**Hand-over after the visit to the table tennis dealer**

The dealer sells to clubs, schools and families whose players train alone. He wants a folding table tennis ball launcher that throws balls over the net, collects the ones that come back, and throws them again.

**Play**
- Balls: 40+ size, 40.0 to 40.6 mm, 2.7 g. It works with 10 to 120 of them.
- 30 to 90 balls a minute, at 5 to 18 m/s.
- Topspin, backspin and sidespin to either side. Spin direction may be set by hand between drills.
- Aim up or down by at least 25°. During play, shots spread over the far half, to within 100 mm of both side lines at the far end.
- Cordless remote, with a stop key.

**The table**
- 2,740 x 1,525 mm, top 17 to 25 mm thick.
- Ready to play, the machine is no wider than the table.

**Storage and carrying**
- Folded, it fits a cupboard space of 350 x 350 mm, 900 mm high.
- The complete set weighs 7 kg at most.

**Supply and care**
- Mains adapter for 100 to 240 V, 24 V to the machine, rated 50 W. Indoor use.
- The owner replaces worn throwing parts with a screwdriver.

**Business**
- 3,000 a year. The shop price is about 450 euros, so the set must leave the factory for 150 euros or less, tooling included.
- The maker moulds plastic sports goods and assembles them by hand. The largest press takes parts up to 700 mm long, and each large mould has to be argued for.

**Design reasoning**

**Hang it on the table, or stand it behind?**

The shot has to start above the table top. A floor stand would need a barrel about a metre up and a foot wide enough not to tip, and that foot has to go into a 350 mm cupboard. I hang the machine on the table's end instead. A tongue lies on the top and two hooked legs bear under it. The barrel then sits 235 mm above the playing surface.

The load is 5.5 kg of machine and 120 balls, 57 N in all. I take the centre of mass as 130 mm behind the mount's hinge. The table's edge stands 19 mm ahead of that hinge, so the moment about the edge is 57 x 0.149 = 8.5 N m. The feet bear 74 mm further in, which gives 115 N, or 57 N a leg. The hook is 100 mm wide, so the leg sees 5.7 N m. In 12 x 1.5 mm steel tube (section modulus 116 mm³) that is about 50 MPa, low for S235. Screw feet take tops of 12 to 25 mm.

Returned balls must be caught over most of the table's width, yet the folded machine is narrow. Two troughs hinged to a tub do both. Each wing is 629 mm long, inside the press limit, and the open span is about 1,430 mm. The wings are symmetrical front to back, so one mould serves both sides. That saves a large mould, which helps towards the 150 euros. Folded, the lugs drop 20 mm into pockets in the tub and lock. To open a wing, the user lifts it and turns it 85°, until it lies on ledges. A net on three steel poles closes the space above, and the side poles, lengthened by two plug-in extensions, fan out by 50°. Each extension runs 180 mm straight and then bends forward with a radius of 190 mm. With the pole's 514 mm, its outside comes 50 + 884 x 0.766 + 6 = 733 mm from the middle, just beyond the wing's end. A straight run of 400 mm would reach 902 mm, and make the machine about 1,800 mm wide.

**Getting the balls up 343 mm**

A belt with paddles would need two shafts, a tensioner and a paddle for every ball. I use a rotor at the foot of a closed column instead. It pushes balls into a full riser, and each ball that enters at the bottom moves one out at the top. Two leaf springs hold the stack, one at the foot and one in the elbow at the top.

The rotor has six pockets, so 90 balls a minute means 15 rpm. A 53 rpm worm gear motor through 22 and 68 teeth gives 17 rpm unloaded. A dozen balls weigh 0.32 N, which at 40 mm radius is only 0.013 N m. Friction and pinching decide the torque. I estimate peaks of 0.3 N m, still to be tested, against 0.6 N m rated. The controller limits the motor's current and backs the rotor off a pinched ball. The second pinion drives a shaft with four springs that stir the pool at the inlet.

The rotor and its gear are acetal. The pinions are sintered steel, because a jam would crush plastic in their short D bores. The shaft is 6 mm steel in bronze bushes.

**Throwing, spinning, aiming**

One wheel always adds spin. Three would give every spin from the remote, but cost a third motor and its driver. I choose two wheels at separate speeds, in a head that rolls by hand through half a turn. The brief allows hand setting and the price asks for it.

The treads stand 38 mm apart, so a 40 mm ball presses about 1 mm into each side. It is gripped over about 19 mm. Reaching 18 m/s in that length takes 0.0027 x 18² / (2 x 0.019) = 23 N of grip from both wheels. That is a lot for a light ball, so I use a soft 2.5 mm TPE tyre on a rigid polycarbonate core, and drive the tread at up to 40 m/s (15,300 rpm). Each wheel sits on its motor's shaft by a brass arbor, without gears.

The head rolls on a barrel over two PTFE rings. A greased rubber ring gives the drag, and a lug stops the roll at 90° each way to spare the cable. The barrel tilts 30° each way in a yoke of glass-filled nylon. The head, about 0.45 kg at 70 mm, pulls with 0.31 N m. The clamping knob sits 18 mm from the pivot, so it must hold 17 N by friction.

For the sweep, the far-end target needs 12.9° each way, seen from an axis 153 mm behind the table's edge. A servo would need a position sensor and its control. A gear motor with a crank of 5.8 mm on a lever of 22 mm gives 15.3° from plain rotation, or about 14° with all the pin play against it. At 25 swings a minute the head's inertia takes under 0.01 N m, to which friction and the cable's pull are added. The crank gives at least 0.35 x 22 / 5.8 = 1.3 N m. The head's weight puts about 6 N on each of the yoke's two 5 mm pins, and in use the rod adds up to 60 N on the upper one. When the motor stops, its 226:1 gearing holds the aim.

**Materials and moulds**

At 3,000 a year the plastic pieces are injection moulded, except the laser-cut dial and the turned PTFE rings. Tub, wings, column, head and covers are ABS, but for the column's clear cover in polycarbonate. The mount plate, pole holder and yoke are glass-filled nylon, because bolts and pivots load them. The column splits along its middle, so the curved ball way needs no slides. Its halves, the tub and the wing take the four large moulds: the tub carries everything, and the halves differ because one holds the feed motor and the other the leaf springs. Poles and legs share one tube diameter and are powder coated; only the side poles stay straight. Motors, adapter, remote, screws and net are bought.

**Leads and assembly**

One four-core cable hangs in a loop from column to head, with a grommet and a tie at each end. Inside the head, the upper motor's leads cross in a duct walled off from the wheel. Every motor has a socket. The two wheel motors take 0.75 A each and the other two 0.2 A each: 1.9 A, or 46 W.

The rotor goes into the right column half, then the left half closes over it. The sweep linkage is joined on the upturned deck, in full view, before the deck goes onto the column. The column stands in the tub and is held by two wing nuts in slots that open downward, so it lifts out for service. For a wheel change, the right trim snaps off, six screws open the head, and one screw frees each wheel. Two spare wheels are in the kit.

**Against the brief**

- Ball size: the 44 mm way and the barrel, about 42 mm at its narrowest, pass 40.6 mm. Between the rotor's arms such a ball has next to no play, so the pockets must be tried with the largest balls.
- 30 to 90 balls a minute: the gearing allows it; filling every pocket is to be tested.
- 10 to 120 balls: missed at the low end, the rest to be tested. The way up to the wheels holds about a dozen, so ten aren't enough. The dealer must say before release whether a dozen balls, supplied at our cost to fill it, would settle this. The tub can't hold all 120 at once; the rest wait in the wings and column.
- 5 to 18 m/s: to be tested. Grip sets the limit, which I estimate at 20 m/s or a little more.
- Spin in all directions: met by wheel speeds and 90° of roll each way.
- Tilt: met, 30° each way.
- Spread: met sideways, to about 40 mm from the side lines with the worst play. In depth it rests on changing the wheels' speed between shots, which isn't shown and must be worked out with the controller. At the full 15.3°, a shot into the last 100 mm of the table goes wide.
- Remote with stop key: met.
- Table tops: met, 12 to 25 mm, with only 1 mm to spare at the thick end.
- Open width: met, about 1,470 mm over the fanned side poles with their extensions, and 1,430 mm over the wings. The price is that more high balls pass at the sides than with longer extensions.
- Folded: met without the muzzle's guard tube, about 308 x 299 mm and 759 mm over the wings; the depth with the tube must still be checked. The bundled net stands slightly higher, below 800 mm.
- Mass: rated 5.5 kg, but my sum over the pieces comes to about 6.2 kg. Both are under 7 kg; the first set must be weighed.
- Supply: met for the voltages. The 50 W aren't shown: the motors' 46 W leave little for the controls and for error, so the current at full wheel speed must be measured.
- Owner's repair: met with a screwdriver.
- Press: met, 629 mm.
- Cost: not costed; pieces, assembly and the moulds' share must be summed before release. The single wing mould, the two-wheel head and the sensorless sweep serve it.

One weak spot depends on the tables. The feet can't be brought past a deep frame close to the table's edge, so the underside must be free for about 85 mm. The dealer must say whether his customers' tables are; if not, the hooks need another shape. I accept some others. Dirty balls can jam in the column and need washing. The rubber ring in the head must stay greased, or the head becomes too stiff to turn. Nothing measures feed rate or aim. There is no emergency stop besides the power switch and the remote's key. The muzzle is open, so a finger can reach the wheels. This one I don't accept: before release the head needs a fixed guard tube ahead of the muzzle, its length to be proved with child and adult test fingers, and its bore with the slowest balls, which mustn't rub on it. The cupboard's depth leaves room for about 75 mm of tube, which puts its mouth 100 mm from the treads. A child's hand may still reach that far through a bore that passes balls: for openings over 30 mm, ISO 13857 asks for at least 900 mm where children from 3 years may reach in. So the tube alone isn't enough, and the head also needs a device that stops the wheels before a hand gets to them. The model still lacks both. The net's cut also has to be worked out: the model's net, 1,700 x 900 mm, would hang slack between extensions whose tips are about 1,450 mm apart. The wings' front rims come level with the table's edge, so a bowed edge will touch them. The mount plate must be made deeper to hold them clear.

design.py (build123d, millimetres) builds the pieces and their assembly, and ends with product, the parts list, where each made piece names the folder of its shop programs. Its other words: bodies: what moves as one, the first standing still; joins: how the copies of a body hold; joints: a tree, each at 0 in the pose drawn; after: joints that move first; holds_by: the pair that keeps a setting, or hand, or load; loose: taken away before the rest moves; stops: copies that meet at the end of a range; loops: pins that close a linkage; couples: gears, screws, belts and cables; cables: drawn only; order: each copy with the way it comes from, and how far; show: about six seconds of the product at work; comes_out: pulls right out; beside: lies by the product; carries: the load of its use; yearly: how many are made in a year; spec: the ratings, loads, sizes and flows of such a product; turn: leaves its place by turning; drives: what moves each axis; tools: tool points with their payload. Part 1 of 3:

FILE: design.py
"""Folding table tennis ball launcher with two throwing wheels, folded for storage, with its kit beside it."""

import functools
import math

from build123d import *


BALL = 40  # ITTF 40+ ball
DRAFT = 0.6  # on ribs, bosses and bores
PILOT, CLEAR, HEAD_ROOM, BOSS = 2.3, 3.2, 6.2, 6.5  # for ST2.9 tapping screws

# Tub
TUB_WALL = 3
TUB_X, TUB_Y, TUB_CORNER = 154, 137, 12  # half sizes at the feet
TUB_LEAN, TUB_DRAFT = 4.6, 1  # of the side walls, and of the front and rear walls
RIM_Z, SKIRT_Z, SHOULDER_R = 186, 24, 16
GATE_WIDTH = 14
FOOT_TOE, FOOT_ROOT = 14, 25  # length of a foot along each wall
SADDLE = [(-137, 200), (-66, 113, 45), (66, 113, 45), (137, 200)]  # the ball trough where it leaves the side wall
GUTTER = [(-135, 200), (-72, 82, 30), (72, 106, 30), (135, 200)]  # and in the middle, falling to the front
SHELF_Z, SHELF_X = 153, 122  # the walls are single above this, so that the nuts can be reached
WELL_Z, WELL_X, WELL_FRONT, PIT_X, PIT_BACK = 30, 25, -94, 35.5, 80  # takes the column's foot and its gear cover
EAR_IN, EAR_OUT, EAR_TOP, EAR_BACK = 44, 63, 206, -102
RECESS_DEPTH, RECESS_EDGE, RECESS_LOW = 19.5, 149, 127
CHANNEL_R, CHANNEL_END, RECESS_BLEND = 12, 61, 2

# Wings: their origin is the pivot bolt
PIVOT_X, PIVOT_Z, WING_LIFT, WING_OPEN = 108, 169, 20, 85
LUG_R, LUG_SEAT, LUG_WEB, LUG_FACE = 19, 131, 135.15, 139
LUG_TOP, GUSSET_TOP, SLOT_TOP, FIELD_R = 34, 63, 9, 15.4
TRACK_R, TRACK_FLOOR, TRACK_RIM = 8.4, 134.7, 137  # the bush's flange and its wave washer run in this
WING_WALL, WING_FOOT, WING_TIP = 3, 23, 590
WING_HALF, WING_FLARE = 131, 43  # half width at the rim, and the slant of the sides
WING_DEPTH, WING_BELLY, WING_BOW = 62, 41, 3200  # greatest depth, its place, and the radius of the floor along the wing
GRIP_HALF, GRIP_START, GRIP_DEPTH = 48, 536, 9
NET_SLOTS, TIE_SLOT = range(90, 541, 75), (100, 582.5)
BUSH_D, BUSH_LENGTH, BUSH_FLANGE, BUSH_LIP, BUSH_HOLE = 10, 4, 16, 1, 5.3

# Table mount: its origin is the hinge pin
HINGE_Y, HINGE_Z, HINGE_D, HINGE_LENGTH, HINGE_KNURL = -120, 198, 8, 124, 14
PLATE_HALF, PLATE_EDGE, PLATE_TOP, PLATE_FACE, PLATE_BACK = 43, 46, 68, -1, 19
KNUCKLE_R, KNUCKLE_HALF, KNUCKLE_GAP = 7.5, 28, 9
TONGUE_FACE, TONGUE_LENGTH = -4.6, 80  # lies on the table top
TABLE_THIN, TABLE_TOP = 12, 25  # the thinnest and the thickest top that the mount takes
TUBE_D, TUBE_WALL, LEG_WALL, EXTENSION_WALL = 12, 1, 1.5, 0.7
LEG_X, LEG_Y, LEG_END, LEG_BEND, LEG_R = 30.5, 10, 9, 102, 50
SOCKET_Z, LEG_SCREW_Z, LEG_PIN_Z, LEG_SWIVEL, LEG_SPLAY = 19, 44, 17.4, 54, 34
TIP_D, TIP_HEIGHT, TIP_NUT, TIP_FLANGE, TIP_SEAT = 18, 9, 14, 1, 9.5  # M6 levelling feet
TIP_THREAD = TABLE_TOP - TABLE_THIN + TIP_NUT + 3  # it still fills its nut on the thinnest top

# Column, in the robot's own y and z
COLUMN_WALL, WAY_HALF = 2.3, 22  # a ball way of 44 x 44
COLUMN_HALF = WAY_HALF + COLUMN_WALL
RISER_Y, BARREL_Z, ELBOW_R = 64, 438, 35
MOUTH_Y = RISER_Y - ELBOW_R
COLUMN_NOSE, COLUMN_BACK, DECK_Z = -31, 108, 483
INLET_Z, BROW_Y, BROW_Z = 104, -48, (123, 140, 182, 197)  # the lip of the ball inlet, and the case of the feed motor above it
GUARD_X = 35.5  # two cheeks keep fingers out of the gap behind the yoke
WINDOW_Z, WINDOW_Y = (206, 372), 62
DUCT_Y, LEAD_Y = 93, 102
COLUMN_SCREWS = [(DUCT_Y, z) for z in (48, 130, 230, 345, 418)] + [(-25, 123), (MOUTH_Y, 400)]
COLUMN_PILOTS, COLUMN_SEAT, PILOT_LENGTH = COLUMN_SCREWS[:1] + COLUMN_SCREWS[-3:], 3.5, 1.3  # these bosses spigot into each other
COVER_SCREWS = [(DUCT_Y, z) for z in (258, 318)]
COVER_WALL, COVER_SEAT = 2, 24.7
STAY_X, STAY_Z, STAY_Y, STAY_THICK = 54, 172, 130.8, 3.6
DECK_SCREWS = [(x, y) for x in (-18, 18) for y in (80, 102)]
FEED_LEAD_Z, HEAD_LEAD_Z, GROMMET_HOLE = 187.5, 388, 12  # the openings pass the leads with their plugs

# Feed
ROTOR_PITCH, ROTOR_Z, RAMP = 40, 95, 22
ROTOR_Y = RISER_Y - ROTOR_PITCH
ARMS, ARM_R, STAR_R = 6, 50, 20  # a pocket takes one ball, and the next arm comes down well ahead of the second ball's crown
ARM_X, ARM_THICK, HUB_END = 8, 3, 18.8  # the arms stand so far apart that the largest 40+ ball, 40.6, lies free in its pocket
MODULE, PINION_TEETH, WHEEL_TEETH, BACKLASH = 1.5, 22, 68, 0.25
CENTRES = MODULE * (PINION_TEETH + WHEEL_TEETH) / 2
MOTOR_ANGLE, STIRRER_ANGLE = 90, 133  # where the two pinions stand round the rotor's gear, from +y
GEAR_IN, GEAR_OUT, GEAR_ROOF, GEAR_WALL, GEAR_CASE_R = 25.5, 30, 30.4, 2, 55
SHAFT_D, SHAFT_FLAT, SHAFT_ENDS = 6, 2.5, (-25.3, 30.2)
DRIVE_PIN, DRIVE_PIN_LENGTH, DRIVE_PINS = 2.5, 20, (-5, 5, 27.2)  # one for each star and one for the gear
STIRRER_HUB, STIRRER_PEG, CLIP_GROOVE = 10.5, 6.5, 0.75
WHISKER_ROOT, WHISKER_LENGTH, WHISKER_D, WHISKER_WIRE = 6, 44, 7, 0.9
LEAF_X, LEAF_WIDTH, LEAF_THICK, LEAF_BEND_R = 31, 8, 0.4, 2
LEAF_LEGS, LEAF_BENDS, LEAF_PEG = (26, 24, 6), (45, -90), 8  # root, ramp and tip
LEAF_ROOTS = [((RISER_Y, 132), 90), ((80, BARREL_Z), 180)]  # screw, and the way that the leaf points

# Worm gear motor of the feed: four M3 holes 33 x 18, 6 mm D shaft
WORM_X, WORM_BOX, WORM_HALF, WORM_THICK, WORM_REACH, WORM_OFFSET = 15, (-31, 15), 16, 21.5, 14.5, 3.5
WORM_HOLES = [(x, y) for x in (-24, 9) for y in (-9, 9)]

# 25 mm spur gear motor of the sweep: two M3 holes 17 apart, 4 mm D shaft
GM_D, GM_CAN, GM_HOLES, GM_SHAFT, GM_FLAT, GM_REACH, SWEEP_BOX = 25, 31, 17, 4, 1.5, 12, 25
SOCKET_AT = (7, 3.6)  # the floor of the JST PH socket on each motor's end board: off the axis, and behind the can

# Sweep: crank, rod and yoke
SWEEP_Y, SWEEP_POSE = 14, -8
LEVER, CRANK, ROD = 22, 5.8, 42  # 15 degrees each way: the table's far corners
CRANK_AT = (LEVER, SWEEP_Y + ROD)
YOKE_X, YOKE_Z, YOKE_PIN, LINK_PIN, PIN_PLAY = 32, 28, 5, 6, 0.3
SET_SCREW_Z, SET_SCREW_LENGTH = 3.4, 6  # M3, in the crank
DECK_WALL = 2.5
DECK_TOP = DECK_Z + DECK_WALL
CRANK_Z = DECK_TOP - GM_REACH
ROD_Z, ROD_THICK = CRANK_Z - 3.4, 3
DECK_PLAN = [(-26, 2, 6), (26, 2, 6), (53, 22, 6), (53, 116, 6), (-53, 116, 6), (-53, 22, 6)]
HOOD_PLAN = [(-24, 9, 8), (24, 9, 8), (44, 24, 8), (44, 113, 6), (-44, 113, 6), (-44, 24, 8)]
HOOD_WALL, HOOD_HEIGHT = 2, 68
HOOD_SCREWS = [(x, y) for x in (-48.2, 48.2) for y in (32, 104)]
JACK_AT, SWITCH_AT = (27, 16), (24, 38)  # in the hood's rear wall
BOARD_AT, BOARD_SIZE, BOARD_THICK, BOARD_LIFT = (-17, 66), (46, 80), 1.6, 8
BOARD_HOLES = [(x, y) for x in (-19, 19) for y in (-36, 36)]
BOARD_PLUGS = {"supply": (2, 32), "feed": (18.5, 8), "head": (18.5, -6), "sweep": (18.5, -20)}
LEAD_HOLE, WIRE_D, HEAD_CABLE_D = (10, 92), 1.4, 5

# Head: its origin lies between the wheels, and the muzzle points to -y
TILT_AHEAD, WHEELS_AHEAD, TILT, ROLL = 20, 70, 30, 90  # from sweep axis to tilt axis, and on to the wheels
BORE, HEAD_WALL = 43, 2
WHEEL_D, WHEEL_WIDTH, WHEEL_GAP, WHEEL_HUB, HUB_RISE = 50, 14, 38, 15, 3
WHEEL_Z, TYRE = (WHEEL_D + WHEEL_GAP) / 2, 2.5
BAND_ROWS = [(0, 73, 35, 36, 26, 22), (13, 72, 34.6, 35.7, 26, 22), (26, 69.6, 33.8, 35.3, 25, 21), (40, 65.4, 32.5, 34.6, 24, 20)]  # x, half height, front, rear, corner radii
TRIM_ROWS = [(28, 68, 33, 34.5, 25, 21), (41, 64.3, 29.3, 32, 22, 19), (54, 59, 23.6, 28.5, 18, 16), (68, 51.5, 16, 24, 12, 12)]
BAND_WAIST, BAND_END, BAND_RING, BAND_STEP = 30, 34.5, 38, (3, 0.5)
FLANK_MID, FLANK_LEAN, FLANK_CHAMFER = 60, 6, 1.2
DIAL_D, DIAL_BORE, DIAL_THICK, DIAL_Y, DIAL_TICKS = 60, 45, 1, -35.4, 8
HEAD_SCREWS = [(y, s * z) for y, z in ((-25.7, 30), (29, 34), (29, 51)) for s in (-1, 1)]
HEAD_PILOTS = HEAD_SCREWS[2:4]  # these bosses spigot into each other
SNAPS = [(17, 1), (-16.4, -1)]  # y, and above or below the barrel
SNAP_EDGE, SNAP_WIDTH = 31, 6
CROSS_LEAD, CABLE_AT = (30.6, 42.5), (-36.2, -30)  # where the leads cross the head, and where the cable enters it
MOTOR_X, MOTOR_D, MOTOR_LENGTH, MOTOR_HOLES, MOTOR_SHAFT, MOTOR_REACH = 13, 27.7, 32.6, 16, 2.3, 12  # RS-365 face: two M2.5 holes 16 apart
MOTOR_WELL = MOTOR_D + 2.6  # the wheel draws air along the can
ARBOR_D, ARBOR_FLAT, ARBOR_FLANGE, ARBOR_BACK, ARBOR_BORE, ARBOR_THREAD = 6, 2.4, 9.5, 2, 2.28, 7
BARREL_D, BARREL_FRONT, COLLAR_Y, NECK_END, NECK_R = 47, 23, (36.3, 38.7), 42, 31
RING_D, RING_BORE, RING_WIDTH = 50, 47.35, 5
CHEEK_X, KNOB_ARM = 28, 18

# Net poles, on the rear wall
POLE_Y, POLE_X, POLE_PIVOT_Z, POLE_END, POLE_TOP, POLE_FAN, POLE_HOLE = 149, 50, 150, 138, 660, 50, 4.3
MAST_BEND, MAST_R, MAST_ARM, MAST_SCREWS = 570, 110, 90, (150, 188)
HOLDER_PLAN = [(-50, 94, 10), (50, 94, 10), (86, 168, 6), (62, 198, 8), (-62, 198, 8), (-86, 168, 6)]
HOLDER_BOLTS, STAYS = [(-40, 104), (40, 104)], [(-STAY_X, STAY_Z), (STAY_X, STAY_Z)]
HOLDER_FACE = POLE_Y - TUBE_D / 2

# Kit
EXTENSION_RUN, EXTENSION_R, EXTENSION_BEND, EXTENSION_TIP, EXTENSION_HOLE = 180, 190, 95, 70, 45  # the fanned poles stay within the table's width
SPIGOT_OUT, SPIGOT_IN, SPIGOT_PLUG, SPIGOT_COLLAR, SPIGOT_SEAT = 32, 25, 9.6, 11.6, 10.66
CLAMP_SPAN, CLAMP_ARM, CLAMP_WIDTH, CLAMP_THICK, CLAMP_BEND_R, CLAMP_THROAT, CLAMP_CORNER = 112, 35, 36, 3, 3, 18, 6
CLAMP_OPEN, SPINDLE_LENGTH, SPINDLE_HOLE = 20, 130, 10.5  # the hole takes the collar of a DIN 929 M8 weld nut
POST_D, POST_HEIGHT, POST_HOLE, POST_FLOOR, POST_PILOT = 10, 11, 4.2, 2.5, (6, 2.7)
NET_ROD_D, NET_ROD_LENGTH = 4, 170
ADAPTER_SIZE, REMOTE_SIZE = (104, 48, 32), (180, 60, 22)


# Sketch planes: SIDE draws (y, z) at a level x, FRONT (x, z) at a level y, PLAN (x, y) at a level z.
SIDE, FRONT, PLAN = Plane.YZ, Plane.XZ, Plane.XY
CUT, KEEP = Mode.SUBTRACT, Mode.INTERSECT


def tan(degrees):
    return math.tan(math.radians(degrees))


def polar(radius, degrees, about=(0, 0)):
    return about[0] + radius * math.cos(math.radians(degrees)), about[1] + radius * math.sin(math.radians(degrees))


def level(plane, at):
    return plane.offset(at * math.copysign(1, sum(plane.z_dir)))


def rect(u0, u1, v0, v1, radius=0):
    return [(u0, v0, radius), (u1, v0, radius), (u1, v1, radius), (u0, v1, radius)]


def both_sides(half):
    """A symmetric outline from its half at u > 0."""
    return [*half, *((-p[0], *p[1:]) for p in reversed(half) if p[0])]


def flipped(points, u=1, v=1):
    return [(u * p[0], v * p[1], *p[2:]) for p in points]


def sketch(plane, at, corners, grow=0):
    """A closed outline through corners (u, v) or (u, v, radius), moved outward by grow."""
    spots = [Vector(p[0], p[1]) for p in corners]
    sense = math.copysign(1, sum(a.cross(b).Z for a, b in zip(spots, spots[1:] + spots[:1])))
    turns = []
    for before, spot, after, corner in zip(spots[-1:] + spots, spots, spots[1:] + spots[:1], corners):
        come, go = (spot - before).normalized(), (after - spot).normalized()
        spot += Vector(come.Y + go.Y, -come.X - go.X) * (sense * grow / (1 + come.dot(go)))
        if len(corner) > 2 and corner[2]:
            radius = max(corner[2] + grow * sense * math.copysign(1, come.cross(go).Z), 0.3)
            half = math.acos(come.dot(go)) / 2
            turns.append((spot - come * radius * math.tan(half), spot + (go - come).normalized() * radius * (1 / math.cos(half) - 1),
                spot + go * radius * math.tan(half)))
        else:
            turns.append((spot,))
    edges = []
    for turn, following in zip(turns, turns[1:] + turns[:1]):
        edges += [Edge.make_three_point_arc(*turn)] if len(turn) > 1 else []
        edges += [Edge.make_line(turn[-1], following[0])] if (following[0] - turn[-1]).length > 1e-5 else []
    return level(plane, at) * Face(Wire(edges))


def pad(plane, corners, start, end, draft=0, grow=0, mode=Mode.ADD):
    """Extrudes an outline from one level to another; it narrows on the way by draft, or widens if that is negative."""
    if draft:
        loft([sketch(plane, start, corners, grow), sketch(plane, end, corners, grow - abs(end - start) * tan(draft))], ruled=True, mode=mode)
    else:
        extrude(sketch(plane, start, corners, grow), abs(end - start), level(plane, end).origin - level(plane, start).origin, mode=mode)


def pins(plane, places, d, start, end, draft=0, mode=Mode.ADD):
    """Round bosses, or holes with mode=CUT, of diameter d at start."""
    way, length = (level(plane, end).origin - level(plane, start).origin).normalized(), abs(end - start)
    with Locations(*(Plane(level(plane, start).from_local_coords((*place, 0)), z_dir=way) for place in places)):
        if draft:
            Cone(d / 2, d / 2 - length * tan(draft), length, align=(Align.CENTER, Align.CENTER, Align.MIN), mode=mode)
        else:
            Cylinder(d / 2, length, align=(Align.CENTER, Align.CENTER, Align.MIN), mode=mode)


def lead_in(plane, places, d, face, inward):
    """Chamfers the mouths of bores by 0.5."""
    pins(plane, places, d + 1, face, face + 1.3 * inward, 45, CUT)


def turned(profile, axis=Axis.Z, mode=Mode.ADD):
    """Revolves corners (radius, place along the axis)."""
    revolve(sketch(PLAN if axis == Axis.Y else FRONT, 0, profile), axis, mode=mode)


def d_hole(d, flat, start, end, draft=0, turn=0):
    """Cuts a bore along z with a flat toward +y, or turned from there; it widens on the way by draft."""
    with BuildPart() as hole:
        pins(PLAN, [(0, 0)], d, start, end, -draft)
        pad(SIDE, [(flat, start), (d, start), (d, end), (flat + abs(end - start) * tan(draft), end)], -d, d, mode=CUT)
    add(hole.part, rotation=(0, 0, turn), mode=CUT)


def pilots(places, d, male):
    """Spigots that cross the seam at x = 0, or the seats that take them."""
    if male:
        pins(SIDE, places, d, 0, -PILOT_LENGTH, 4)
    else:
        pins(SIDE, places, d + 0.06, 0, PILOT_LENGTH + 0.1, 2, CUT)


def hexagon(across_flats, about=(0, 0)):
    return [polar(across_flats / math.sqrt(3), 60 * k, about) for k in range(6)]


def tube(path, wall=TUBE_WALL):
    with BuildSketch(Plane(path @ 0, z_dir=path % 0)) as ring:
        Circle(TUBE_D / 2)
        Circle(TUBE_D / 2 - wall, mode=CUT)
    sweep(ring.sketch, path)


def pointing(at, way, across=None):
    """The place of a piece whose z axis points that way."""
    return Location(Plane(at, x_dir=across, z_dir=way))


# ---------------------------------------------------------------- Tub and wings
def tub_face(z):
    """Distance of the front or rear wall's outside from the middle."""
    return TUB_Y - z * tan(TUB_DRAFT)


def ramp_z(y):
    """Height of the ramp down which the balls roll to the rotor."""
    return ROTOR_Z - (ROTOR_PITCH + WAY_HALF) / math.cos(math.radians(RAMP)) + (ROTOR_Y - y) * tan(RAMP)


def lug_seat(side):
    """The sunk face for a wing's lug in the front (-1) or rear (1) wall; its level 0 is the seat."""
    return Plane((0, side * (LUG_SEAT + RIM_Z * tan(DRAFT)), 0), x_dir=(1, 0, 0), z_dir=(0, -1, -side * tan(DRAFT)))


SKIRT_GAPS = [(FRONT, TUB_X), (SIDE, TUB_Y)]


def skirt_gap(half):
    return both_sides([(half - FOOT_TOE + 5, -SKIRT_Z / 2), (half - FOOT_ROOT, SKIRT_Z, 3)])


@functools.cache
def tub_body(inset):
    """The tub as a solid, all its faces but the bottom moved in by inset."""
    ledge = PIVOT_Z - LUG_R / math.sin(math.radians(WING_OPEN))
    pocket = [(PIVOT_X - LUG_R - 1.1, 220), (PIVOT_X - LUG_R - 0.2, PIVOT_Z - WING_LIFT - LUG_R, LUG_R - 0.5),
        (PIVOT_X + LUG_R + 0.2, PIVOT_Z - WING_LIFT - LUG_R, LUG_R - 0.5),
              (PIVOT_X + LUG_R + 0.4, ledge + (LUG_R + 0.4) * tan(90 - WING_OPEN)), (PIVOT_X + 60, ledge + 60 * tan(90 - WING_OPEN)), (PIVOT_X + 60, 220)]
    wall = Plane((0, -TUB_Y, 0), x_dir=(1, 0, 0), z_dir=(0, -1, tan(TUB_DRAFT)))
    with BuildPart() as tub:
        loft([sketch(PLAN, z, rect(-TUB_X + z * tan(TUB_LEAN), TUB_X - z * tan(TUB_LEAN), -tub_face(z), tub_face(z), TUB_CORNER), -inset)
            for z in (-inset, EAR_TOP - inset)], ruled=True)
        with BuildPart(mode=CUT):  # the trough, round the block that carries the hinge
            pad(FRONT, both_sides([(0, 240), (175, 240), (175, 168), (143, 168), (143, RIM_Z, SHOULDER_R)])[1:], -150, 150, grow=inset)
            loft([sketch(SIDE, x, section, inset) for x, section in ((-165, SADDLE), (-20, GUTTER), (20, GUTTER), (165, SADDLE))], ruled=True)
            with BuildPart():
                side = [(PIVOT_X - LUG_R - 4, LUG_SEAT), (PIVOT_X - LUG_R - 4, LUG_SEAT - TUB_WALL), (SHELF_X, LUG_SEAT - TUB_WALL, 4)]
                pad(PLAN, both_sides(flipped(side, v=-1) + side[::-1]), RIM_Z + 10, 110, DRAFT, inset + 10 * tan(DRAFT))
                pad(SIDE, both_sides([(60, SHELF_Z - 25), (140, SHELF_Z + 5), (140, 220)]), -140, 140, grow=inset, mode=KEEP)
            pad(PLAN, rect(-EAR_OUT - 2, EAR_OUT + 2, -160, EAR_BACK + 2, 5), 100, 230, TUB_DRAFT, -inset, CUT)
        with BuildPart(mode=CUT):  # the well, with the ramp in its front part
            throat = [(WAY_HALF, WELL_FRONT, 4), (WAY_HALF, COLUMN_NOSE - 1.5)]
            right = [*throat, (PIT_X, COLUMN_NOSE - 1.5, 4), (PIT_X, PIT_BACK, 4), (WELL_X, PIT_BACK), (WELL_X, COLUMN_BACK + 0.5)]
            left = [*throat, (WELL_X, COLUMN_NOSE - 1.5), (WELL_X, COLUMN_BACK + 0.5)]
            pad(PLAN, right + flipped(left, -1)[::-1], WELL_Z - inset, 170, -TUB_DRAFT, inset)
            pad(SIDE, [(-110, 0), (COLUMN_NOSE + 0.3, 0), (COLUMN_NOSE - 0.8, ramp_z(COLUMN_NOSE) + 0.5), (-110, ramp_z(-110) + 0.5)], -60, 60, grow=-inset, mode=CUT)
        # recess and channels for the table mount
        pad(wall, both_sides([(0, RECESS_LOW, 75), (EAR_IN, RECESS_EDGE, 3), (EAR_IN + 0.8, 220)]), -20, RECESS_DEPTH + inset, grow=inset, mode=CUT)
        pad(FRONT, both_sides([(EAR_IN + 0.3, RIM_Z), (EAR_IN + 1, 220)]), -150, EAR_BACK + 10, grow=inset, mode=CUT)
        touch = HINGE_Z - LEG_BEND  # the legs bear on the channels here
        axis_y = HINGE_Y - LEG_Y + TUBE_D / 2 - CHANNEL_R - (touch - CHANNEL_END) * tan(TUB_DRAFT)
        with BuildPart(mode=Mode.PRIVATE) as channel:
            turned([(0, -CHANNEL_R - inset), (CHANNEL_R + inset - CHANNEL_R * tan(TUB_DRAFT), -CHANNEL_R - inset, CHANNEL_R + inset - 1),
                (CHANNEL_R + inset + 100 * tan(TUB_DRAFT), 100), (0, 100)])
        with Locations(*(Pos(s * LEG_X, axis_y, CHANNEL_END) * Rot(0, 0, -90) for s in (-1, 1))):
            add(channel.part, mode=CUT)
        if not inset:
            front = tub.faces().filter_by(lambda face: face.normal_at().dot(wall.z_dir) > 0.9999).sort_by(SortBy.AREA)[-1]
            fillet([edge for edge in front.edges() if abs(edge.center().X) < EAR_IN + 2 and edge.center().Z > SKIRT_Z], RECESS_BLEND)
        # pockets that lock the wings upright, and ledges on which they lie when open
        for u in (-1, 1):
            for v in (-1, 1):
                pad(lug_seat(v), flipped(pocket, u), -v * inset, v * 20, grow=inset, mode=CUT)
    return tub.part


def pivot_nut_pocket(x, side):
    """An M5 lock nut drops in from above: two hooked ribs keep it from turning, and it stands on a third."""
    wall = LUG_SEAT - TUB_WALL
    hook = [(4.15, wall + 1), (4.15, wall - 6.7), (2.75, wall - 6.7), (2.75, wall - 8.3), (5.9, wall - 8.3), (5.9, wall + 1)]
    for rib, top in ((hook, 6), (flipped(hook, -1), 6), (rect(-0.7, 0.7, wall - 4.8, wall + 1), -4.65)):
        pad(PLAN, [(x + p[0], side * p[1]) for p in rib], PIVOT_Z + top, SHELF_Z - 8, -DRAFT)


def holder_nut_channel(x, z):
    """An M4 lock nut slides up between two ribs to a third."""
    wall = tub_face(z) - TUB_WALL
    for near, far, low in ((3.65, 5.1, -6), (-5.1, -3.65, -6), (-0.6, 0.6, 4.1)):
        pad(PLAN, rect(x + near, x + far, wall - 4.2, wall + 1), z + low, SHELF_Z - 0.5, -DRAFT)


def make_tub():
    with BuildPart() as tub:
        add(tub_body(0))
        for x in (-PIVOT_X, PIVOT_X):
            for side in (-1, 1):
                pivot_nut_pocket(x, side)
        add(tub_body(TUB_WALL), mode=CUT)
        for place in HOLDER_BOLTS:
            holder_nut_channel(*place)
        for plane, half in SKIRT_GAPS:
            for side in (-1, 1):
                pad(plane, skirt_gap(half), side * 100, side * 170, mode=CUT)
        for side in (-1, 1):
            pins(FRONT, [(-PIVOT_X, PIVOT_Z), (PIVOT_X, PIVOT_Z)], 5.4, side * 125, side * 140, mode=CUT)
        pad(FRONT, rect(-GATE_WIDTH / 2, GATE_WIDTH / 2, SKIRT_Z, SKIRT_Z + TUB_WALL), TUB_Y - 2, TUB_Y)  # land for the gate
        pins(FRONT, STAYS + HOLDER_BOLTS, 4.5, 125, 140, mode=CUT)
        pins(SIDE, [(HINGE_Y, HINGE_Z)], HINGE_D + 0.25, -70, 70, mode=CUT)
    return tub.part


@functools.cache
def wing_body(inset):
    """The wing's belly as a solid that runs on past its rim and its foot."""
    def section(z):
        depth = WING_DEPTH - (z - WING_BELLY) ** 2 / (2 * WING_BOW)
        half = [(WING_HALF + 8 * tan(WING_FLARE), -LUG_R - 8), (WING_HALF - depth * tan(WING_FLARE), depth - LUG_R, 18), (0, depth - LUG_R + 4, 1000)]
        return sketch(PLAN, z, [(p[1], p[0], *p[2:]) for p in both_sides(half)], -inset)

    with BuildPart() as belly:
        loft([section(z) for z in range(-90, 611, 140)])
        loft([sketch(SIDE, x, both_sides([(half, -80), (half, end, 34)]), -inset * 1.6)
            for x, half, end in ((-LUG_R - 9, 143, WING_TIP + 3), (55, 112, WING_TIP - 108))], ruled=True, mode=KEEP)
        pad(SIDE, rect(-GRIP_HALF, GRIP_HALF, GRIP_START, 640, 8), GRIP_DEPTH - LUG_R - inset, 30, -18, inset * 0.7, CUT)
    return belly.part


def wing_slot(half):
    return rect(-half, half, -WING_LIFT - half, SLOT_TOP + half, half)


LUG = [(-LUG_R, GUSSET_TOP), (-LUG_R, -WING_LIFT - LUG_R, LUG_R), (LUG_R, -WING_LIFT - LUG_R, LUG_R), (LUG_R, LUG_TOP, 3), (-LUG_R + 7, GUSSET_TOP)]


def make_wing():
    rim = both_sides([(LUG_FACE, WING_FOOT), (LUG_FACE, WING_TIP, 26)])
    with BuildPart() as wing:
        add(wing_body(0))
        with BuildPart():  # bead along the foot
            add(wing_body(-1.2))
            pad(FRONT, [(-30, WING_FOOT - 1), (60, WING_FOOT - 1), (60, WING_FOOT + 4), (-30, WING_FOOT + 5)], -150, 150, mode=KEEP)
        pad(FRONT, [(-LUG_R, WING_FOOT), (60, WING_FOOT + 0.8), (60, 620), (-LUG_R, 620)], -150, 150, mode=KEEP)
        with BuildPart():  # flange with a turned-down edge
            pad(SIDE, rim, -LUG_R, -LUG_R + 7, 1)
            pad(SIDE, [(p[0], p[1] - 10 * (p[1] == WING_FOOT), *p[2:]) for p in rim], -LUG_R + WING_WALL, -LUG_R + 8, -1, -WING_WALL - 0.2, CUT)
        for side in (-1, 1):
            with BuildPart():  # lug, with the slot in a sunk field
                pad(FRONT, LUG, side * LUG_SEAT, side * LUG_FACE)
                pad(PLAN, flipped([(-20, 120), (20, 120), (20, LUG_SEAT + 1.05), (-20, LUG_SEAT + 0.6)], v=side), -60, 80, mode=CUT)
            pad(FRONT, [(-FIELD_R, 27.5), (-FIELD_R, -WING_LIFT - FIELD_R, FIELD_R), (FIELD_R, -WING_LIFT - FIELD_R, FIELD_R), (FIELD_R, 27.5)], side * LUG_WEB,
                side * (LUG_FACE + 1), -12, mode=CUT)
            pad(FRONT, [(-FIELD_R, 31), (FIELD_R + 0.5, 31), (FIELD_R + 0.5, 32.5), (-13.3, 59.5), (-FIELD_R, 59.5)], side * LUG_WEB, side * (LUG_FACE + 1), -12,
                mode=CUT)
            pad(FRONT, wing_slot(TRACK_R + 2.8), side * TRACK_FLOOR, side * TRACK_RIM, 12)
            pad(FRONT, wing_slot(TRACK_R), side * TRACK_FLOOR, side * LUG_FACE, -12, mode=CUT)
            pad(FRONT, wing_slot(BUSH_D / 2 + 0.15), side * 125, side * 140, mode=CUT)
            pad(SIDE, flipped(rect(95, LUG_SEAT + 2, WING_FOOT + 1, WING_FOOT + 3.8), side), -LUG_R + 1, LUG_R - 3, DRAFT)  # ties the lug to the belly
            for z in NET_SLOTS:
                pad(SIDE, flipped(rect(131.5, 134.5, z - 7, z + 7, 1.5), side), -LUG_R - 1, -LUG_R + 4, mode=CUT)
            y, z = TIE_SLOT
            pad(SIDE, flipped(rect(y - 5, y + 5, z - 1.5, z + 1.5, 1.5), side), -LUG_R - 1, -LUG_R + 4, mode=CUT)
        add(wing_body(WING_WALL), mode=CUT)
    return wing.part


def make_pivot_bush():
    """The flange bears on z = 0; it serves the wings and the tilt axis."""
    with BuildPart() as bush:
        turned([(BUSH_HOLE / 2, -BUSH_LENGTH), (BUSH_D / 2, -BUSH_LENGTH, 0.4), (BUSH_D / 2, 0), (BUSH_FLANGE / 2, 0, 0.3), (BUSH_FLANGE / 2, BUSH_LIP, 0.5),
            (BUSH_HOLE / 2, BUSH_LIP)])
    return bush.part


# ---------------------------------------------------------------- Table mount
def socket_bore(side):
    """Round behind the leg, and cored out in front on both sides of the insert."""
    r = TUBE_D / 2 + 0.2
    return [(side * LEG_X + x, LEG_Y + y, *more) for x, y, *more in both_sides([(3.2, -r), (3.2, -8), (r, -8), (r, r, r - 0.1)])]


def make_mount_plate():
    face = both_sides([(PLATE_HALF, 6), (PLATE_HALF, PLATE_EDGE, 3), (0, PLATE_TOP, 75)])
    ribs_z = RIM_Z - HINGE_Z  # the tongue's ribs lie on the tub's rim while the mount is swung up
    with BuildPart() as plate:
        with BuildPart():  # tongue
            loft([sketch(FRONT, y, rect(-PLATE_HALF - 1, PLATE_HALF + 1, TONGUE_FACE - 4 + k, TONGUE_FACE - k * 0.85))
                for y, k in ((PLATE_FACE, 0), (TONGUE_LENGTH, 0.9))], ruled=True)
            for x in (-35, -21, -7, 7, 21, 35):
                loft([sketch(FRONT, y, rect(x - w, x + w, z, TONGUE_FACE - 2))
                    for y, w, z in ((PLATE_FACE, 1.5, ribs_z - 0.1), (PLATE_BACK, 1.3, ribs_z + 0.15), (TONGUE_LENGTH - 8, 0.7, TONGUE_FACE - 2.8))], ruled=True)
            pad(PLAN, both_sides([(PLATE_HALF, PLATE_FACE), (PLATE_HALF - 1.5, TONGUE_LENGTH, 38)]), -20, 0, mode=KEEP)
        with BuildPart():  # plate with a rim round its upper part
            pad(FRONT, face, PLATE_FACE, PLATE_BACK, 1)
            pad(FRONT, both_sides([(PLATE_HALF, 2), (PLATE_HALF, PLATE_EDGE, 3), (0, PLATE_TOP, 75)]), 1.5, PLATE_BACK + 1, -1, -3, CUT)
            pad(SIDE, [(1.5, 0), (25, 0), (25, SOCKET_Z + 0.3), (1.5, SOCKET_Z)], -50, 50, mode=CUT)
        for side in (-1, 1):
            with BuildPart():  # socket for a leg
                pad(PLAN, flipped([(LEG_X - 8.5, 0), (LEG_X + 8.5, 0), (LEG_X + 8.2, PLATE_BACK, 8), (LEG_X - 8.2, PLATE_BACK, 8)], side), 0, 70)
                pad(FRONT, both_sides([(PLATE_HALF, SOCKET_Z - 1), (PLATE_HALF, PLATE_EDGE, 3), (0, PLATE_TOP, 75)]), PLATE_FACE, PLATE_BACK + 1, DRAFT, -0.9, KEEP)
            pad(FRONT, flipped(rect(15, LEG_X + 7, 6, LEG_END), side), 0, PLATE_BACK - 2, DRAFT)  # the leg's end stands on this
            for x in (4, 16):
                pad(FRONT, flipped(rect(x - 1.4, x + 1.4, TONGUE_FACE - 2, 57.5 - x / 10), side), 0, PLATE_BACK - 0.5, DRAFT)
        pins(SIDE, [(0, 0)], 2 * KNUCKLE_R, -KNUCKLE_HALF, KNUCKLE_HALF)
        pad(FRONT, rect(-KNUCKLE_HALF, KNUCKLE_HALF, 3, 14), 0, PLATE_FACE - 1.5, 5)
        for x in (-KNUCKLE_GAP, KNUCKLE_GAP):
            pad(FRONT, rect(x - 1.6, x + 1.6, TONGUE_FACE, 6), PLATE_FACE, -9, -2, mode=CUT)
        pins(SIDE, [(0, 0)], HINGE_D - 0.08, -40, 40, mode=CUT)
        for side in (-1, 1):
            pad(PLAN, socket_bore(side), SOCKET_Z - 1, 70, -0.5, mode=CUT)
        pins(FRONT, [(-LEG_X, LEG_SCREW_Z), (LEG_X, LEG_SCREW_Z)], 5, -2, LEG_Y - 4, mode=CUT)
        pins(FRONT, [(0, PLATE_EDGE)], 2, -2, 3, mode=CUT)
    return plate.part


def make_hinge_pin():
    """Knurled in the middle, where it sits in the plate."""
    with BuildPart() as pin:
        Cylinder(HINGE_D / 2, HINGE_LENGTH)
        chamfer(pin.edges().filter_by(GeomType.CIRCLE), 0.8)
    return pin.part


LEG_TIP = TABLE_TOP + TONGUE_FACE  # where the rubber tip ends under the table top, when it is screwed in
LEG_MOUTH = LEG_TIP + TIP_HEIGHT + 1 + TIP_FLANGE


def make_leg():
    with BuildPart() as leg:
        with BuildLine(SIDE) as path:
            Line((0, LEG_END), (0, LEG_BEND))
            ThreePointArc((0, LEG_BEND), (LEG_R, LEG_BEND + LEG_R), (2 * LEG_R, LEG_BEND))
            Line((2 * LEG_R, LEG_BEND), (2 * LEG_R, LEG_MOUTH))
        tube(path.wire(), LEG_WALL)
        pins(SIDE, [(0, LEG_PIN_Z)], 3, -TUBE_D, TUBE_D, mode=CUT)
        pins(PLAN, [(0, 2 * LEG_R)], TIP_SEAT, LEG_MOUTH, LEG_MOUTH + TIP_NUT + 2, mode=CUT)  # reamed for the foot's nut
    return leg.part


# ---------------------------------------------------------------- Net poles
POLE_BOLTS = [(-POLE_X, POLE_PIVOT_Z), (POLE_X, POLE_PIVOT_Z), *((0, z) for z in MAST_SCREWS)]  # only drawn up snug in their lock nuts, since they cross hollow tubes
HOLDER_BACK = [(120, 80), (tub_face(80), 80), (tub_face(210), 210), (120, 210)]


def make_pole_holder():
    free = TUBE_D / 2 + 0.1
    with BuildPart() as holder:
        pad(FRONT, HOLDER_PLAN, 132, HOLDER_FACE, 2)
        pad(FRONT, HOLDER_PLAN, 131, HOLDER_FACE - 2.5, 2, -2.5, CUT)
        pins(FRONT, POLE_BOLTS + STAYS, 12, HOLDER_FACE - 1, 132, 1)
        pins(FRONT, HOLDER_BOLTS, 9.5, HOLDER_FACE - 1, 132, 1)
        for x, z in HOLDER_BOLTS:
            pad(FRONT, rect(x - 0.9, x + 0.9, z, HOLDER_PLAN[3][1] - 1.5), HOLDER_FACE - 1, 132, DRAFT)
        for side in (-1, 1):
            heel = polar(free + 1.8, -POLE_FAN, (POLE_X, POLE_PIVOT_Z))
            stop = [polar(1.8 * w, -POLE_FAN, polar(r, 90 - POLE_FAN, heel)) for r, w in ((10, -1), (10, 1), (36, 1), (36, -1))]
            for rib in (stop, rect(POLE_X - free - 2.6, POLE_X - free, 180, 194), rect(free + 0.15, free + 2.75, 140, 194)):
                pad(FRONT, flipped(rib, side), HOLDER_FACE - 1, POLE_Y + 5, DRAFT)
        for at in POLE_BOLTS:
            pad(FRONT, hexagon(7.1, at), HOLDER_FACE - 2.2, 131, -DRAFT, mode=CUT)
        for at in STAYS:
            pad(FRONT, hexagon(7.1, at), HOLDER_FACE - 3.2, HOLDER_FACE + 1, -DRAFT, mode=CUT)
        pins(FRONT, POLE_BOLTS + STAYS + HOLDER_BOLTS, 4.4, 130, 145, mode=CUT)
        pad(SIDE, HOLDER_BACK, -100, 100, mode=CUT)
    return holder.part


def make_side_pole():
    """Its origin is the pivot."""
    with BuildPart() as pole:
        tube(Edge.make_line((0, 0, POLE_END - POLE_PIVOT_Z), (0, 0, POLE_TOP - POLE_PIVOT_Z)))
        pins(FRONT, [(0, 0)], POLE_HOLE, -TUBE_D, TUBE_D, mode=CUT)
    return pole.part


def mast_path():
    with BuildLine(SIDE, mode=Mode.PRIVATE) as path:
        FilletPolyline((0, POLE_END), (0, MAST_BEND + MAST_R), (-MAST_R - MAST_ARM, MAST_BEND + MAST_R), radius=MAST_R)
    return path.wire()


def make_centre_pole():
    with BuildPart() as pole:
        tube(mast_path())
        pins(FRONT, [(0, z) for z in MAST_SCREWS], POLE_HOLE, -TUBE_D, TUBE_D, mode=CUT)
    return pole.part


# ---------------------------------------------------------------- Column and feed
WAY_BACK, WAY_FRONT = RISER_Y + WAY_HALF, RISER_Y - WAY_HALF
WAY_ROOF, WAY_FLOOR = BARREL_Z + WAY_HALF, BARREL_Z - WAY_HALF
CHIN_Z = BARREL_Z - YOKE_Z - 0.6  # the yoke's collar stands on the column's chin
TOWER_Y = 74
BALL_GUIDE = [(-50, ramp_z(-50)), (WAY_BACK, ramp_z(WAY_BACK), ROTOR_PITCH + WAY_HALF), (WAY_BACK, WAY_ROOF, ELBOW_R + WAY_HALF), (20, WAY_ROOF)]
WALL_Y = WAY_FRONT - COLUMN_WALL
SPINE = [(COLUMN_BACK, STAY_Z - 21), (STAY_Y, STAY_Z - 13), (STAY_Y, STAY_Z + 13), (COLUMN_BACK, STAY_Z + 28), (COLUMN_BACK, DECK_Z), (TOWER_Y, DECK_Z)]
ELBOW = [(TOWER_Y, BARREL_Z + 3.6), (MOUTH_Y + 27.3, WAY_ROOF + COLUMN_WALL, ELBOW_R + WAY_HALF + 1), (MOUTH_Y - 1, WAY_ROOF + COLUMN_WALL)]
CHIN = [(MOUTH_Y - 1, CHIN_Z + 1), (SWEEP_Y - 8, CHIN_Z + 1), (SWEEP_Y - 8, CHIN_Z - 12, 5), (WALL_Y, WINDOW_Z[1] + 8)]
CHIN_POCKET = [(SWEEP_Y - 5.5, CHIN_Z - 2.5), (SWEEP_Y - 5.5, CHIN_Z - 10.5), (WALL_Y - 0.5, WINDOW_Z[1] + 12), (WALL_Y - 0.5, WAY_FLOOR - 2.8, 7),
    (MOUTH_Y + 2.5, WAY_FLOOR - 2.6), (MOUTH_Y + 2.5, CHIN_Z - 2.5)]
WINDOW = [(WALL_Y, WINDOW_Z[1]), (WINDOW_Y, WINDOW_Z[1]), (WINDOW_Y, WINDOW_Z[0]), (WALL_Y, WINDOW_Z[0])]
ROTOR_CASE = [(WALL_Y, BROW_Z[3]), (BROW_Y, BROW_Z[2], 7), (BROW_Y, BROW_Z[1], 10), (COLUMN_NOSE, BROW_Z[0], 4)]
COLUMN_OUTLINE = [(COLUMN_BACK, WELL_Z), *SPINE, *ELBOW, *CHIN, *WINDOW, *ROTOR_CASE, (COLUMN_NOSE, WELL_Z)]
BALL_WAY = [*BALL_GUIDE, (20, WAY_FLOOR), (WAY_FRONT, WAY_FLOOR, ELBOW_R - WAY_HALF), (WAY_FRONT, INLET_Z), (-50, INLET_Z)]
MOTOR_ROOM = [(WAY_FRONT, ROTOR_Z), (WAY_FRONT, BROW_Z[3] + 0.4), *ROTOR_CASE[1:], (COLUMN_NOSE, ROTOR_Z)]
GUARD = rect(SWEEP_Y - 2, MOUTH_Y + COLUMN_WALL - 0.1, CHIN_Z - 2.1, WAY_ROOF + 1.9)
GUARD_ROOM = rect(0, MOUTH_Y, CHIN_Z, DECK_Z)
STAY_SLOT = [(STAY_X - 2.3, STAY_Z + 2.3, 2.2), (STAY_X + 2.3, STAY_Z + 2.3, 2.2), (STAY_X + 3, STAY_Z - 12), (STAY_X - 3, STAY_Z - 12)]
LEAD_NOTCH = rect(LEAD_HOLE[1] - 6, LEAD_HOLE[1] + 4, DECK_Z - 4, DECK_Z + 1)
YOKE_SEAT = CHIN_Z - 10
ROTOR_AT = (ROTOR_Y, ROTOR_Z)
FEED_MOTOR_AT, STIRRER_AT = polar(CENTRES, MOTOR_ANGLE, ROTOR_AT), polar(CENTRES, STIRRER_ANGLE, ROTOR_AT)
FEED_MOTOR_SCREWS = [(FEED_MOTOR_AT[0] + y, FEED_MOTOR_AT[1] + z) for y, z in WORM_HOLES]
GEAR_SCREWS = [polar(60, 69, ROTOR_AT), polar(59, -45, ROTOR_AT)]
FEED_LEAD_WINDOWS = (31, 97)


def column_half(right):
    """Lies on the right; it has what both halves share."""
    w = COLUMN_WALL
    with BuildPart() as half:
        pad(SIDE, COLUMN_OUTLINE, 0, COLUMN_HALF, DRAFT)
        pad(SIDE, GUARD, COLUMN_HALF - 1, GUARD_X + w, DRAFT)
        pad(SIDE, GUARD_ROOM, 0, GUARD_X, DRAFT, mode=CUT)
        pad(SIDE, BALL_WAY, WAY_HALF, -1, -DRAFT, mode=CUT)
        pad(SIDE, MOTOR_ROOM, WAY_HALF, -1, -DRAFT, -w - 0.2, CUT)
        with BuildPart(mode=CUT):  # cable duct behind the ball way, open at the foot
            pad(SIDE, [(COLUMN_NOSE, 0), (COLUMN_BACK, 0), *SPINE, (TOWER_Y, WAY_FLOOR), (COLUMN_NOSE, WAY_FLOOR)], WAY_HALF, -1, -DRAFT, -w - 0.2)
            pad(SIDE, [*BALL_GUIDE, (-50, WAY_ROOF)], WAY_HALF + 1, -2, DRAFT, w, CUT)
        # the arms pass between two strippers, which turn each ball into the riser
        slot = ARM_X + ARM_THICK + 1.5
        pad(FRONT, [(-1, ROTOR_Z), (slot, ROTOR_Z), (slot, ROTOR_Z + ARM_R - 1), (-1, ROTOR_Z + ARM_R + 22)], WALL_Y - 1, WAY_FRONT + 1, mode=CUT)
        pins(SIDE, [ROTOR_AT, STIRRER_AT], 14, HUB_END + 0.3, WAY_HALF + 1, -2)
        pins(SIDE, [ROTOR_AT, STIRRER_AT], 8.92, 15, 26, mode=CUT)
        lead_in(SIDE, [ROTOR_AT, STIRRER_AT], 8.9, COLUMN_HALF, -1)
        with BuildPart(mode=CUT):  # cored out round the bearing for the yoke
            pad(SIDE, CHIN_POCKET, 3.5, COLUMN_HALF + 1, -DRAFT)
            pins(PLAN, [(0, SWEEP_Y)], YOKE_PIN + 5.5, CHIN_Z, YOKE_SEAT - 5, mode=CUT)
            pins(SIDE, COLUMN_SCREWS[-1:], 10.6, 3, 26, DRAFT, CUT)
        pins(PLAN, [(0, SWEEP_Y)], YOKE_PIN + PIN_PLAY, CHIN_Z + 1, YOKE_SEAT, mode=CUT)
        pins(SIDE, COLUMN_SCREWS[:-1], 10, 0, WAY_HALF + 1, -DRAFT)
        pilots(COLUMN_PILOTS, 6.2, not right)
        pins(SIDE, COLUMN_SCREWS, HEAD_ROOM - 0.2, COLUMN_SEAT if right else 9, 26, -DRAFT, CUT)
        pins(SIDE, COLUMN_SCREWS, CLEAR if right else PILOT, -2, 10, mode=CUT)
        pins(SIDE, COVER_SCREWS, BOSS, 15, COVER_SEAT, -DRAFT)
        pins(SIDE, COVER_SCREWS, PILOT, 14, 26, mode=CUT)
        for x, y in DECK_SCREWS[2:]:
            pad(SIDE, rect(y - 4.8, y + 4.8, DECK_Z - 11, DECK_Z - 1), WAY_HALF + 1, x - 3.4, DRAFT)
            pins(PLAN, [(x, y)], PILOT, DECK_Z + 1, DECK_Z - 12, mode=CUT)
        pad(SIDE, LEAD_NOTCH, LEAD_HOLE[0] + 4, -1, -DRAFT, mode=CUT)
        with BuildPart():  # ear for the wing nut on the rear wall; its slot opens downward, so that the column lifts off
            pad(SIDE, rect(STAY_Y - 17, STAY_Y - 2, STAY_Z + 8, STAY_Z + 10.5), COLUMN_HALF - 1, STAY_X - 6, DRAFT)
            pad(PLAN, [(0, STAY_Y), (0, STAY_Y - 16), (COLUMN_HALF, STAY_Y - 16), (STAY_X - 7, STAY_Y - 3), (STAY_X - 7, STAY_Y)], STAY_Z, RIM_Z, mode=KEEP)
            pad(SIDE, rect(STAY_Y - STAY_THICK, STAY_Y + 1, STAY_Z - 11, STAY_Z + 11), COLUMN_HALF - 1, STAY_X + 10, DRAFT)
            pad(SIDE, rect(STAY_Y - 0.03, STAY_Y + 2, SHELF_Z, RIM_Z), 0, STAY_X + 11, mode=CUT)
            pad(FRONT, STAY_SLOT, STAY_Y - STAY_THICK, STAY_Y + 1, -DRAFT, mode=CUT)
    return half.part


def make_right_column():
    with BuildPart() as half:
        add(column_half(True))
        pins(SIDE, FEED_MOTOR_SCREWS, 9.4, WORM_X, WAY_HALF + 1, -DRAFT)
        pins(SIDE, FEED_MOTOR_SCREWS, HEAD_ROOM - 0.2, WORM_X + COLUMN_WALL, 26, -DRAFT, CUT)
        pins(SIDE, FEED_MOTOR_SCREWS, CLEAR + 0.1, WORM_X - 1, WAY_HALF, mode=CUT)
        pins(SIDE, [FEED_MOTOR_AT], 13, WORM_X + 0.2, WAY_HALF + 1, -DRAFT)  # centres the motor by its boss
        pins(SIDE, [FEED_MOTOR_AT], 12, COLUMN_HALF - 1, GEAR_IN - 0.2)
        pins(SIDE, [FEED_MOTOR_AT], 10.15, WORM_X, WAY_HALF + 0.5, DRAFT, CUT)
        pins(SIDE, [FEED_MOTOR_AT], SHAFT_D + 1, WAY_HALF, GEAR_IN, mode=CUT)
        pins(SIDE, GEAR_SCREWS, BOSS, GEAR_ROOF, COLUMN_HALF - 1, -DRAFT)
        pins(SIDE, GEAR_SCREWS, PILOT, GEAR_ROOF + 1, WAY_HALF - 0.5, mode=CUT)
        for y in FEED_LEAD_WINDOWS:
            pad(SIDE, rect(y - 5, y + 5, FEED_LEAD_Z - 4, FEED_LEAD_Z + 4, 1.5), WAY_HALF - 0.5, 26, mode=CUT)
    return half.part


def make_left_column():
    with BuildPart() as half:
        add(column_half(False))
        pins(SIDE, [(LEAD_Y - 5, HEAD_LEAD_Z)], GROMMET_HOLE, 20, 26, mode=CUT)
        for root, way in LEAF_ROOTS:
            pins(SIDE, [root], BOSS + 0.5, LEAF_X, COLUMN_HALF - 1, -DRAFT)
            pins(SIDE, [root], PILOT, LEAF_X + 1, COLUMN_HALF - 0.5, mode=CUT)
            pins(SIDE, [polar(LEAF_PEG, way, root)], 4.5, LEAF_X, COLUMN_HALF - 1, -DRAFT)
            pins(SIDE, [polar(LEAF_PEG, way, root)], 2.4, LEAF_X + 1.5, LEAF_X - 1)
            pad(SIDE, [polar(w, way + 90, polar(r, way, root)) for r, w in ((26, -5), (26, 5), (47, 5), (47, -5))], 21.5, 26, mode=CUT)
    return mirror(half.part, SIDE)


def cover_section(grow):
    side = lambda y: COVER_SEAT + (y - DUCT_Y) * tan(0.5) + grow
    return both_sides([(side(DUCT_Y + 8), DUCT_Y + 8), (side(WAY_FRONT), WAY_FRONT - grow, BALL / 2 + grow)])


COVER_LOW, COVER_HIGH, COVER_EDGE = WINDOW_Z[0] + 0.6, WINDOW_Z[1] - 0.6, RISER_Y + 6
COVER_SIDE = [(30, COVER_LOW + 0.6), (COVER_EDGE, COVER_LOW), (DUCT_Y + 6, COVER_LOW + 30, 8), (DUCT_Y + 6, COVER_HIGH - 30, 8), (COVER_EDGE, COVER_HIGH),
    (30, COVER_HIGH - 0.6)]


def make_clear_cover():
    with BuildPart() as cover:
        pad(PLAN, cover_section(COVER_WALL), *WINDOW_Z)
        pad(PLAN, cover_section(0), *WINDOW_Z, mode=CUT)
        pad(SIDE, COVER_SIDE, -30, 30, mode=KEEP)
        pins(SIDE, COVER_SCREWS, CLEAR, -30, 30, mode=CUT)
    return cover.part


def leaf_line():
    """The leaf's outer face from root to tip: along x, and bent toward +z into the ball way."""
    corners, heading = [(-5, 0)], 0
    for length, turn in zip(LEAF_LEGS, (*LEAF_BENDS, 0)):
        corners.append(polar(length, heading, corners[-1]))
        heading += turn
    return corners

def make_ball_leaf():
    """Holds a ball back until the next one pushes it; the screw hole is the origin."""
    root, knee, nose, tip = leaf_line()
    t, r = LEAF_THICK, LEAF_BEND_R
    inner = [(root[0], t), (knee[0] - t * tan(LEAF_BENDS[0] / 2), t, r), (nose[0], nose[1] + t * math.sqrt(2), r + t), polar(t, sum(LEAF_BENDS) + 90, tip)]
    with BuildPart() as leaf:
        pad(FRONT, [root, (*knee, r + t), (*nose, r), tip, *inner[::-1]], -LEAF_WIDTH / 2, LEAF_WIDTH / 2)
        pins(PLAN, [(0, 0)], CLEAR, -1, 1, mode=CUT)
        pins(PLAN, [(LEAF_PEG, 0)], 2.6, -1, 1, mode=CUT)
    return leaf.part


def pin_slot(face, floor):
    """Takes a drive pin that lies along y."""
    pad(PLAN, rect(-DRIVE_PIN / 2 - 0.04, DRIVE_PIN / 2 + 0.04, -DRIVE_PIN_LENGTH / 2 - 0.5, DRIVE_PIN_LENGTH / 2 + 0.5), floor, face, -DRAFT, mode=CUT)


PIN_BAR = rect(-3.6, 3.6, -DRIVE_PIN_LENGTH / 2 - 2.6, DRIVE_PIN_LENGTH / 2 + 2.6, 2)


def make_rotor_star():
    """Half of the feed rotor; two stand back to back."""
    arm = [(STAR_R - 5, -3.2), (ARM_R, -1.45, 1.4), (ARM_R, 1.45, 1.4), (STAR_R - 5, 3.2)]
    with BuildPart() as star:
        pins(PLAN, [(0, 0)], 2 * STAR_R, ARM_X, ARM_X + ARM_THICK)
        for k in range(ARMS):
            extrude(sketch(PLAN, ARM_X, arm).rotate(Axis.Z, k * 360 / ARMS), ARM_THICK, (0, 0, 1))
        pins(PLAN, [(0, 0)], 12, ARM_X, 0, 1)
        pad(PLAN, PIN_BAR, ARM_X, 0, 1)
        pins(PLAN, [(0, 0)], 12, ARM_X + ARM_THICK, HUB_END, 1)
        pins(PLAN, [(0, 0)], SHAFT_D + 0.06, 0, HUB_END, -DRAFT, CUT)
        lead_in(PLAN, [(0, 0)], SHAFT_D, 0, 1)
        pin_slot(0, DRIVE_PINS[1] + DRIVE_PIN / 2 + 0.05)
    return star.part


def make_feed_shaft():
    """Along z, with its pin holes along y."""
    with BuildPart() as shaft:
        pins(PLAN, [(0, 0)], SHAFT_D, *SHAFT_ENDS)
        chamfer(shaft.edges().filter_by(GeomType.CIRCLE), 0.5)
        pins(FRONT, [(0, z) for z in DRIVE_PINS], DRIVE_PIN, -SHAFT_D, SHAFT_D, mode=CUT)
    return shaft.part


HUB_SEATS = ((-1, GEAR_IN), (1, GEAR_OUT + 0.05))  # side, and where the stirrer's hub begins there
CLIP_SEATS = [side * (start + STIRRER_HUB + 0.05) for side, start in HUB_SEATS]
STIRRER_ENDS = (CLIP_SEATS[0] - 2.95, CLIP_SEATS[1] + 2.9)


def make_stirrer_shaft():
    """Along z; the flats face +y and end outside the bushes."""
    with BuildPart() as shaft:
        pins(PLAN, [(0, 0)], SHAFT_D, *STIRRER_ENDS)
        chamfer(shaft.edges().filter_by(GeomType.CIRCLE), 0.4)
        for side, seat, end in zip((-1, 1), CLIP_SEATS, STIRRER_ENDS):
            turned(rect(2, SHAFT_D, seat, seat + side * CLIP_GROOVE), mode=CUT)
            pad(PLAN, rect(-4, 4, SHAFT_FLAT, 4), side * GEAR_IN, end, mode=CUT)
    return shaft.part


def teeth(count, start, end, turn=0):
    """Involute teeth of 20 degrees, the first one at turn."""
    pitch_r = MODULE * count / 2
    base_r, tip_r, root_r = pitch_r * math.cos(math.radians(20)), pitch_r + MODULE, pitch_r - 1.25 * MODULE
    involute = lambda r: math.degrees(math.tan(a := math.acos(base_r / r)) - a)
    half = lambda r: 90 / count - math.degrees(BACKLASH / 4 / pitch_r) + involute(pitch_r) - involute(max(r, base_r))
    foot, edges = max(base_r, root_r), []
    for k in range(count):
        at = turn + k * 360 / count
        for s in (-1, 1):
            edges.append(Edge.make_three_point_arc(*(polar(r, at + s * half(r)) for r in (foot, pitch_r, tip_r))))
            edges += [Edge.make_line(polar(root_r, at + s * half(foot)), polar(foot, at + s * half(foot)))] if foot > root_r else []
        edges.append(Edge.make_line(polar(tip_r, at - half(tip_r)), polar(tip_r, at + half(tip_r))))
        edges.append(Edge.make_line(polar(root_r, at + half(foot)), polar(root_r, at + 360 / count - half(foot))))
    extrude(PLAN.offset(start) * Face(Wire(edges)), end - start, (0, 0, 1))


def meshed(angle):
    """The turn of a pinion that stands at this angle round the rotor's gear."""
    return angle + 180 + 180 / PINION_TEETH + angle * WHEEL_TEETH / PINION_TEETH


GEAR_RIM = MODULE * WHEEL_TEETH / 2 - 4.6  # the wheel is cored out inside this radius


def make_pinion():
    """Gears lie along z at the column's x; one pinion drives the rotor's gear, and that drives the other."""
    with BuildPart() as pinion:
        teeth(PINION_TEETH, GEAR_IN, GEAR_OUT)
        d_hole(SHAFT_D + 0.08, SHAFT_FLAT + 0.04, GEAR_IN, GEAR_OUT)
    return pinion.part


def make_rotor_gear():
    with BuildPart() as gear:
        teeth(WHEEL_TEETH, GEAR_IN, GEAR_OUT)
        pins(PLAN, [(0, 0)], 2 * GEAR_RIM, GEAR_IN, GEAR_OUT - 2.4, 5, CUT)
        pins(PLAN, [(0, 0)], 12, GEAR_OUT - 1, GEAR_IN, 1)  # the hub keeps the bush in its wall
        pad(PLAN, PIN_BAR, GEAR_OUT - 1, GEAR_IN, 1)
        pins(PLAN, [(0, 0)], SHAFT_D + 0.06, GEAR_IN, GEAR_OUT, mode=CUT)
        lead_in(PLAN, [(0, 0)], SHAFT_D, GEAR_IN, 1)
        pin_slot(GEAR_IN, DRIVE_PINS[2] + DRIVE_PIN / 2 + 0.05)
    return gear.part


CASE_BACK, CASE_LOW = ROTOR_Y + GEAR_CASE_R, ROTOR_Z - GEAR_CASE_R
LEAD_ARM = (FEED_LEAD_Z - 6.5, FEED_LEAD_Z + 8.5)  # this arm of the cover takes the feed motor's lead past the riser to the duct
GEAR_CASE = [(COLUMN_NOSE, CASE_LOW, GEAR_CASE_R), (CASE_BACK, CASE_LOW, 25), (CASE_BACK, 120, 20), (56, 160, 10), (56, LEAD_ARM[0], 3),
    (COLUMN_BACK - 3, LEAD_ARM[0], 4), (COLUMN_BACK - 3, LEAD_ARM[1], 4), (WALL_Y - 3, LEAD_ARM[1], 20), (0, 189, 10), (-43, 160, 20), (-43, 135, 20),
    (COLUMN_NOSE, BROW_Z[0], 3)]


def make_gear_cover():
    with BuildPart() as cover:
        pad(SIDE, GEAR_CASE, COLUMN_HALF, GEAR_ROOF + GEAR_WALL, 1)
        pad(SIDE, GEAR_CASE, COLUMN_HALF, GEAR_ROOF, 1, -1.8, CUT)
        pad(SIDE, rect(14, 57, LEAD_ARM[0] + 0.3, LEAD_ARM[0] + 1.7), GEAR_ROOF + 1, COLUMN_HALF + 0.2, DRAFT)  # keeps the lead off the pinion
        pins(SIDE, GEAR_SCREWS, BOSS + 3, GEAR_ROOF + 1, GEAR_ROOF - 2.5, 1)  # these collars find the column's bosses
        pins(SIDE, GEAR_SCREWS, BOSS + 0.1, GEAR_ROOF, GEAR_ROOF - 3, -5, CUT)
        pins(SIDE, GEAR_SCREWS, CLEAR, GEAR_ROOF - 1, GEAR_ROOF + 3, mode=CUT)
        pins(SIDE, [STIRRER_AT], 2 * WHISKER_ROOT + 1, GEAR_ROOF - 1, GEAR_ROOF + 3, mode=CUT)
    return cover.part
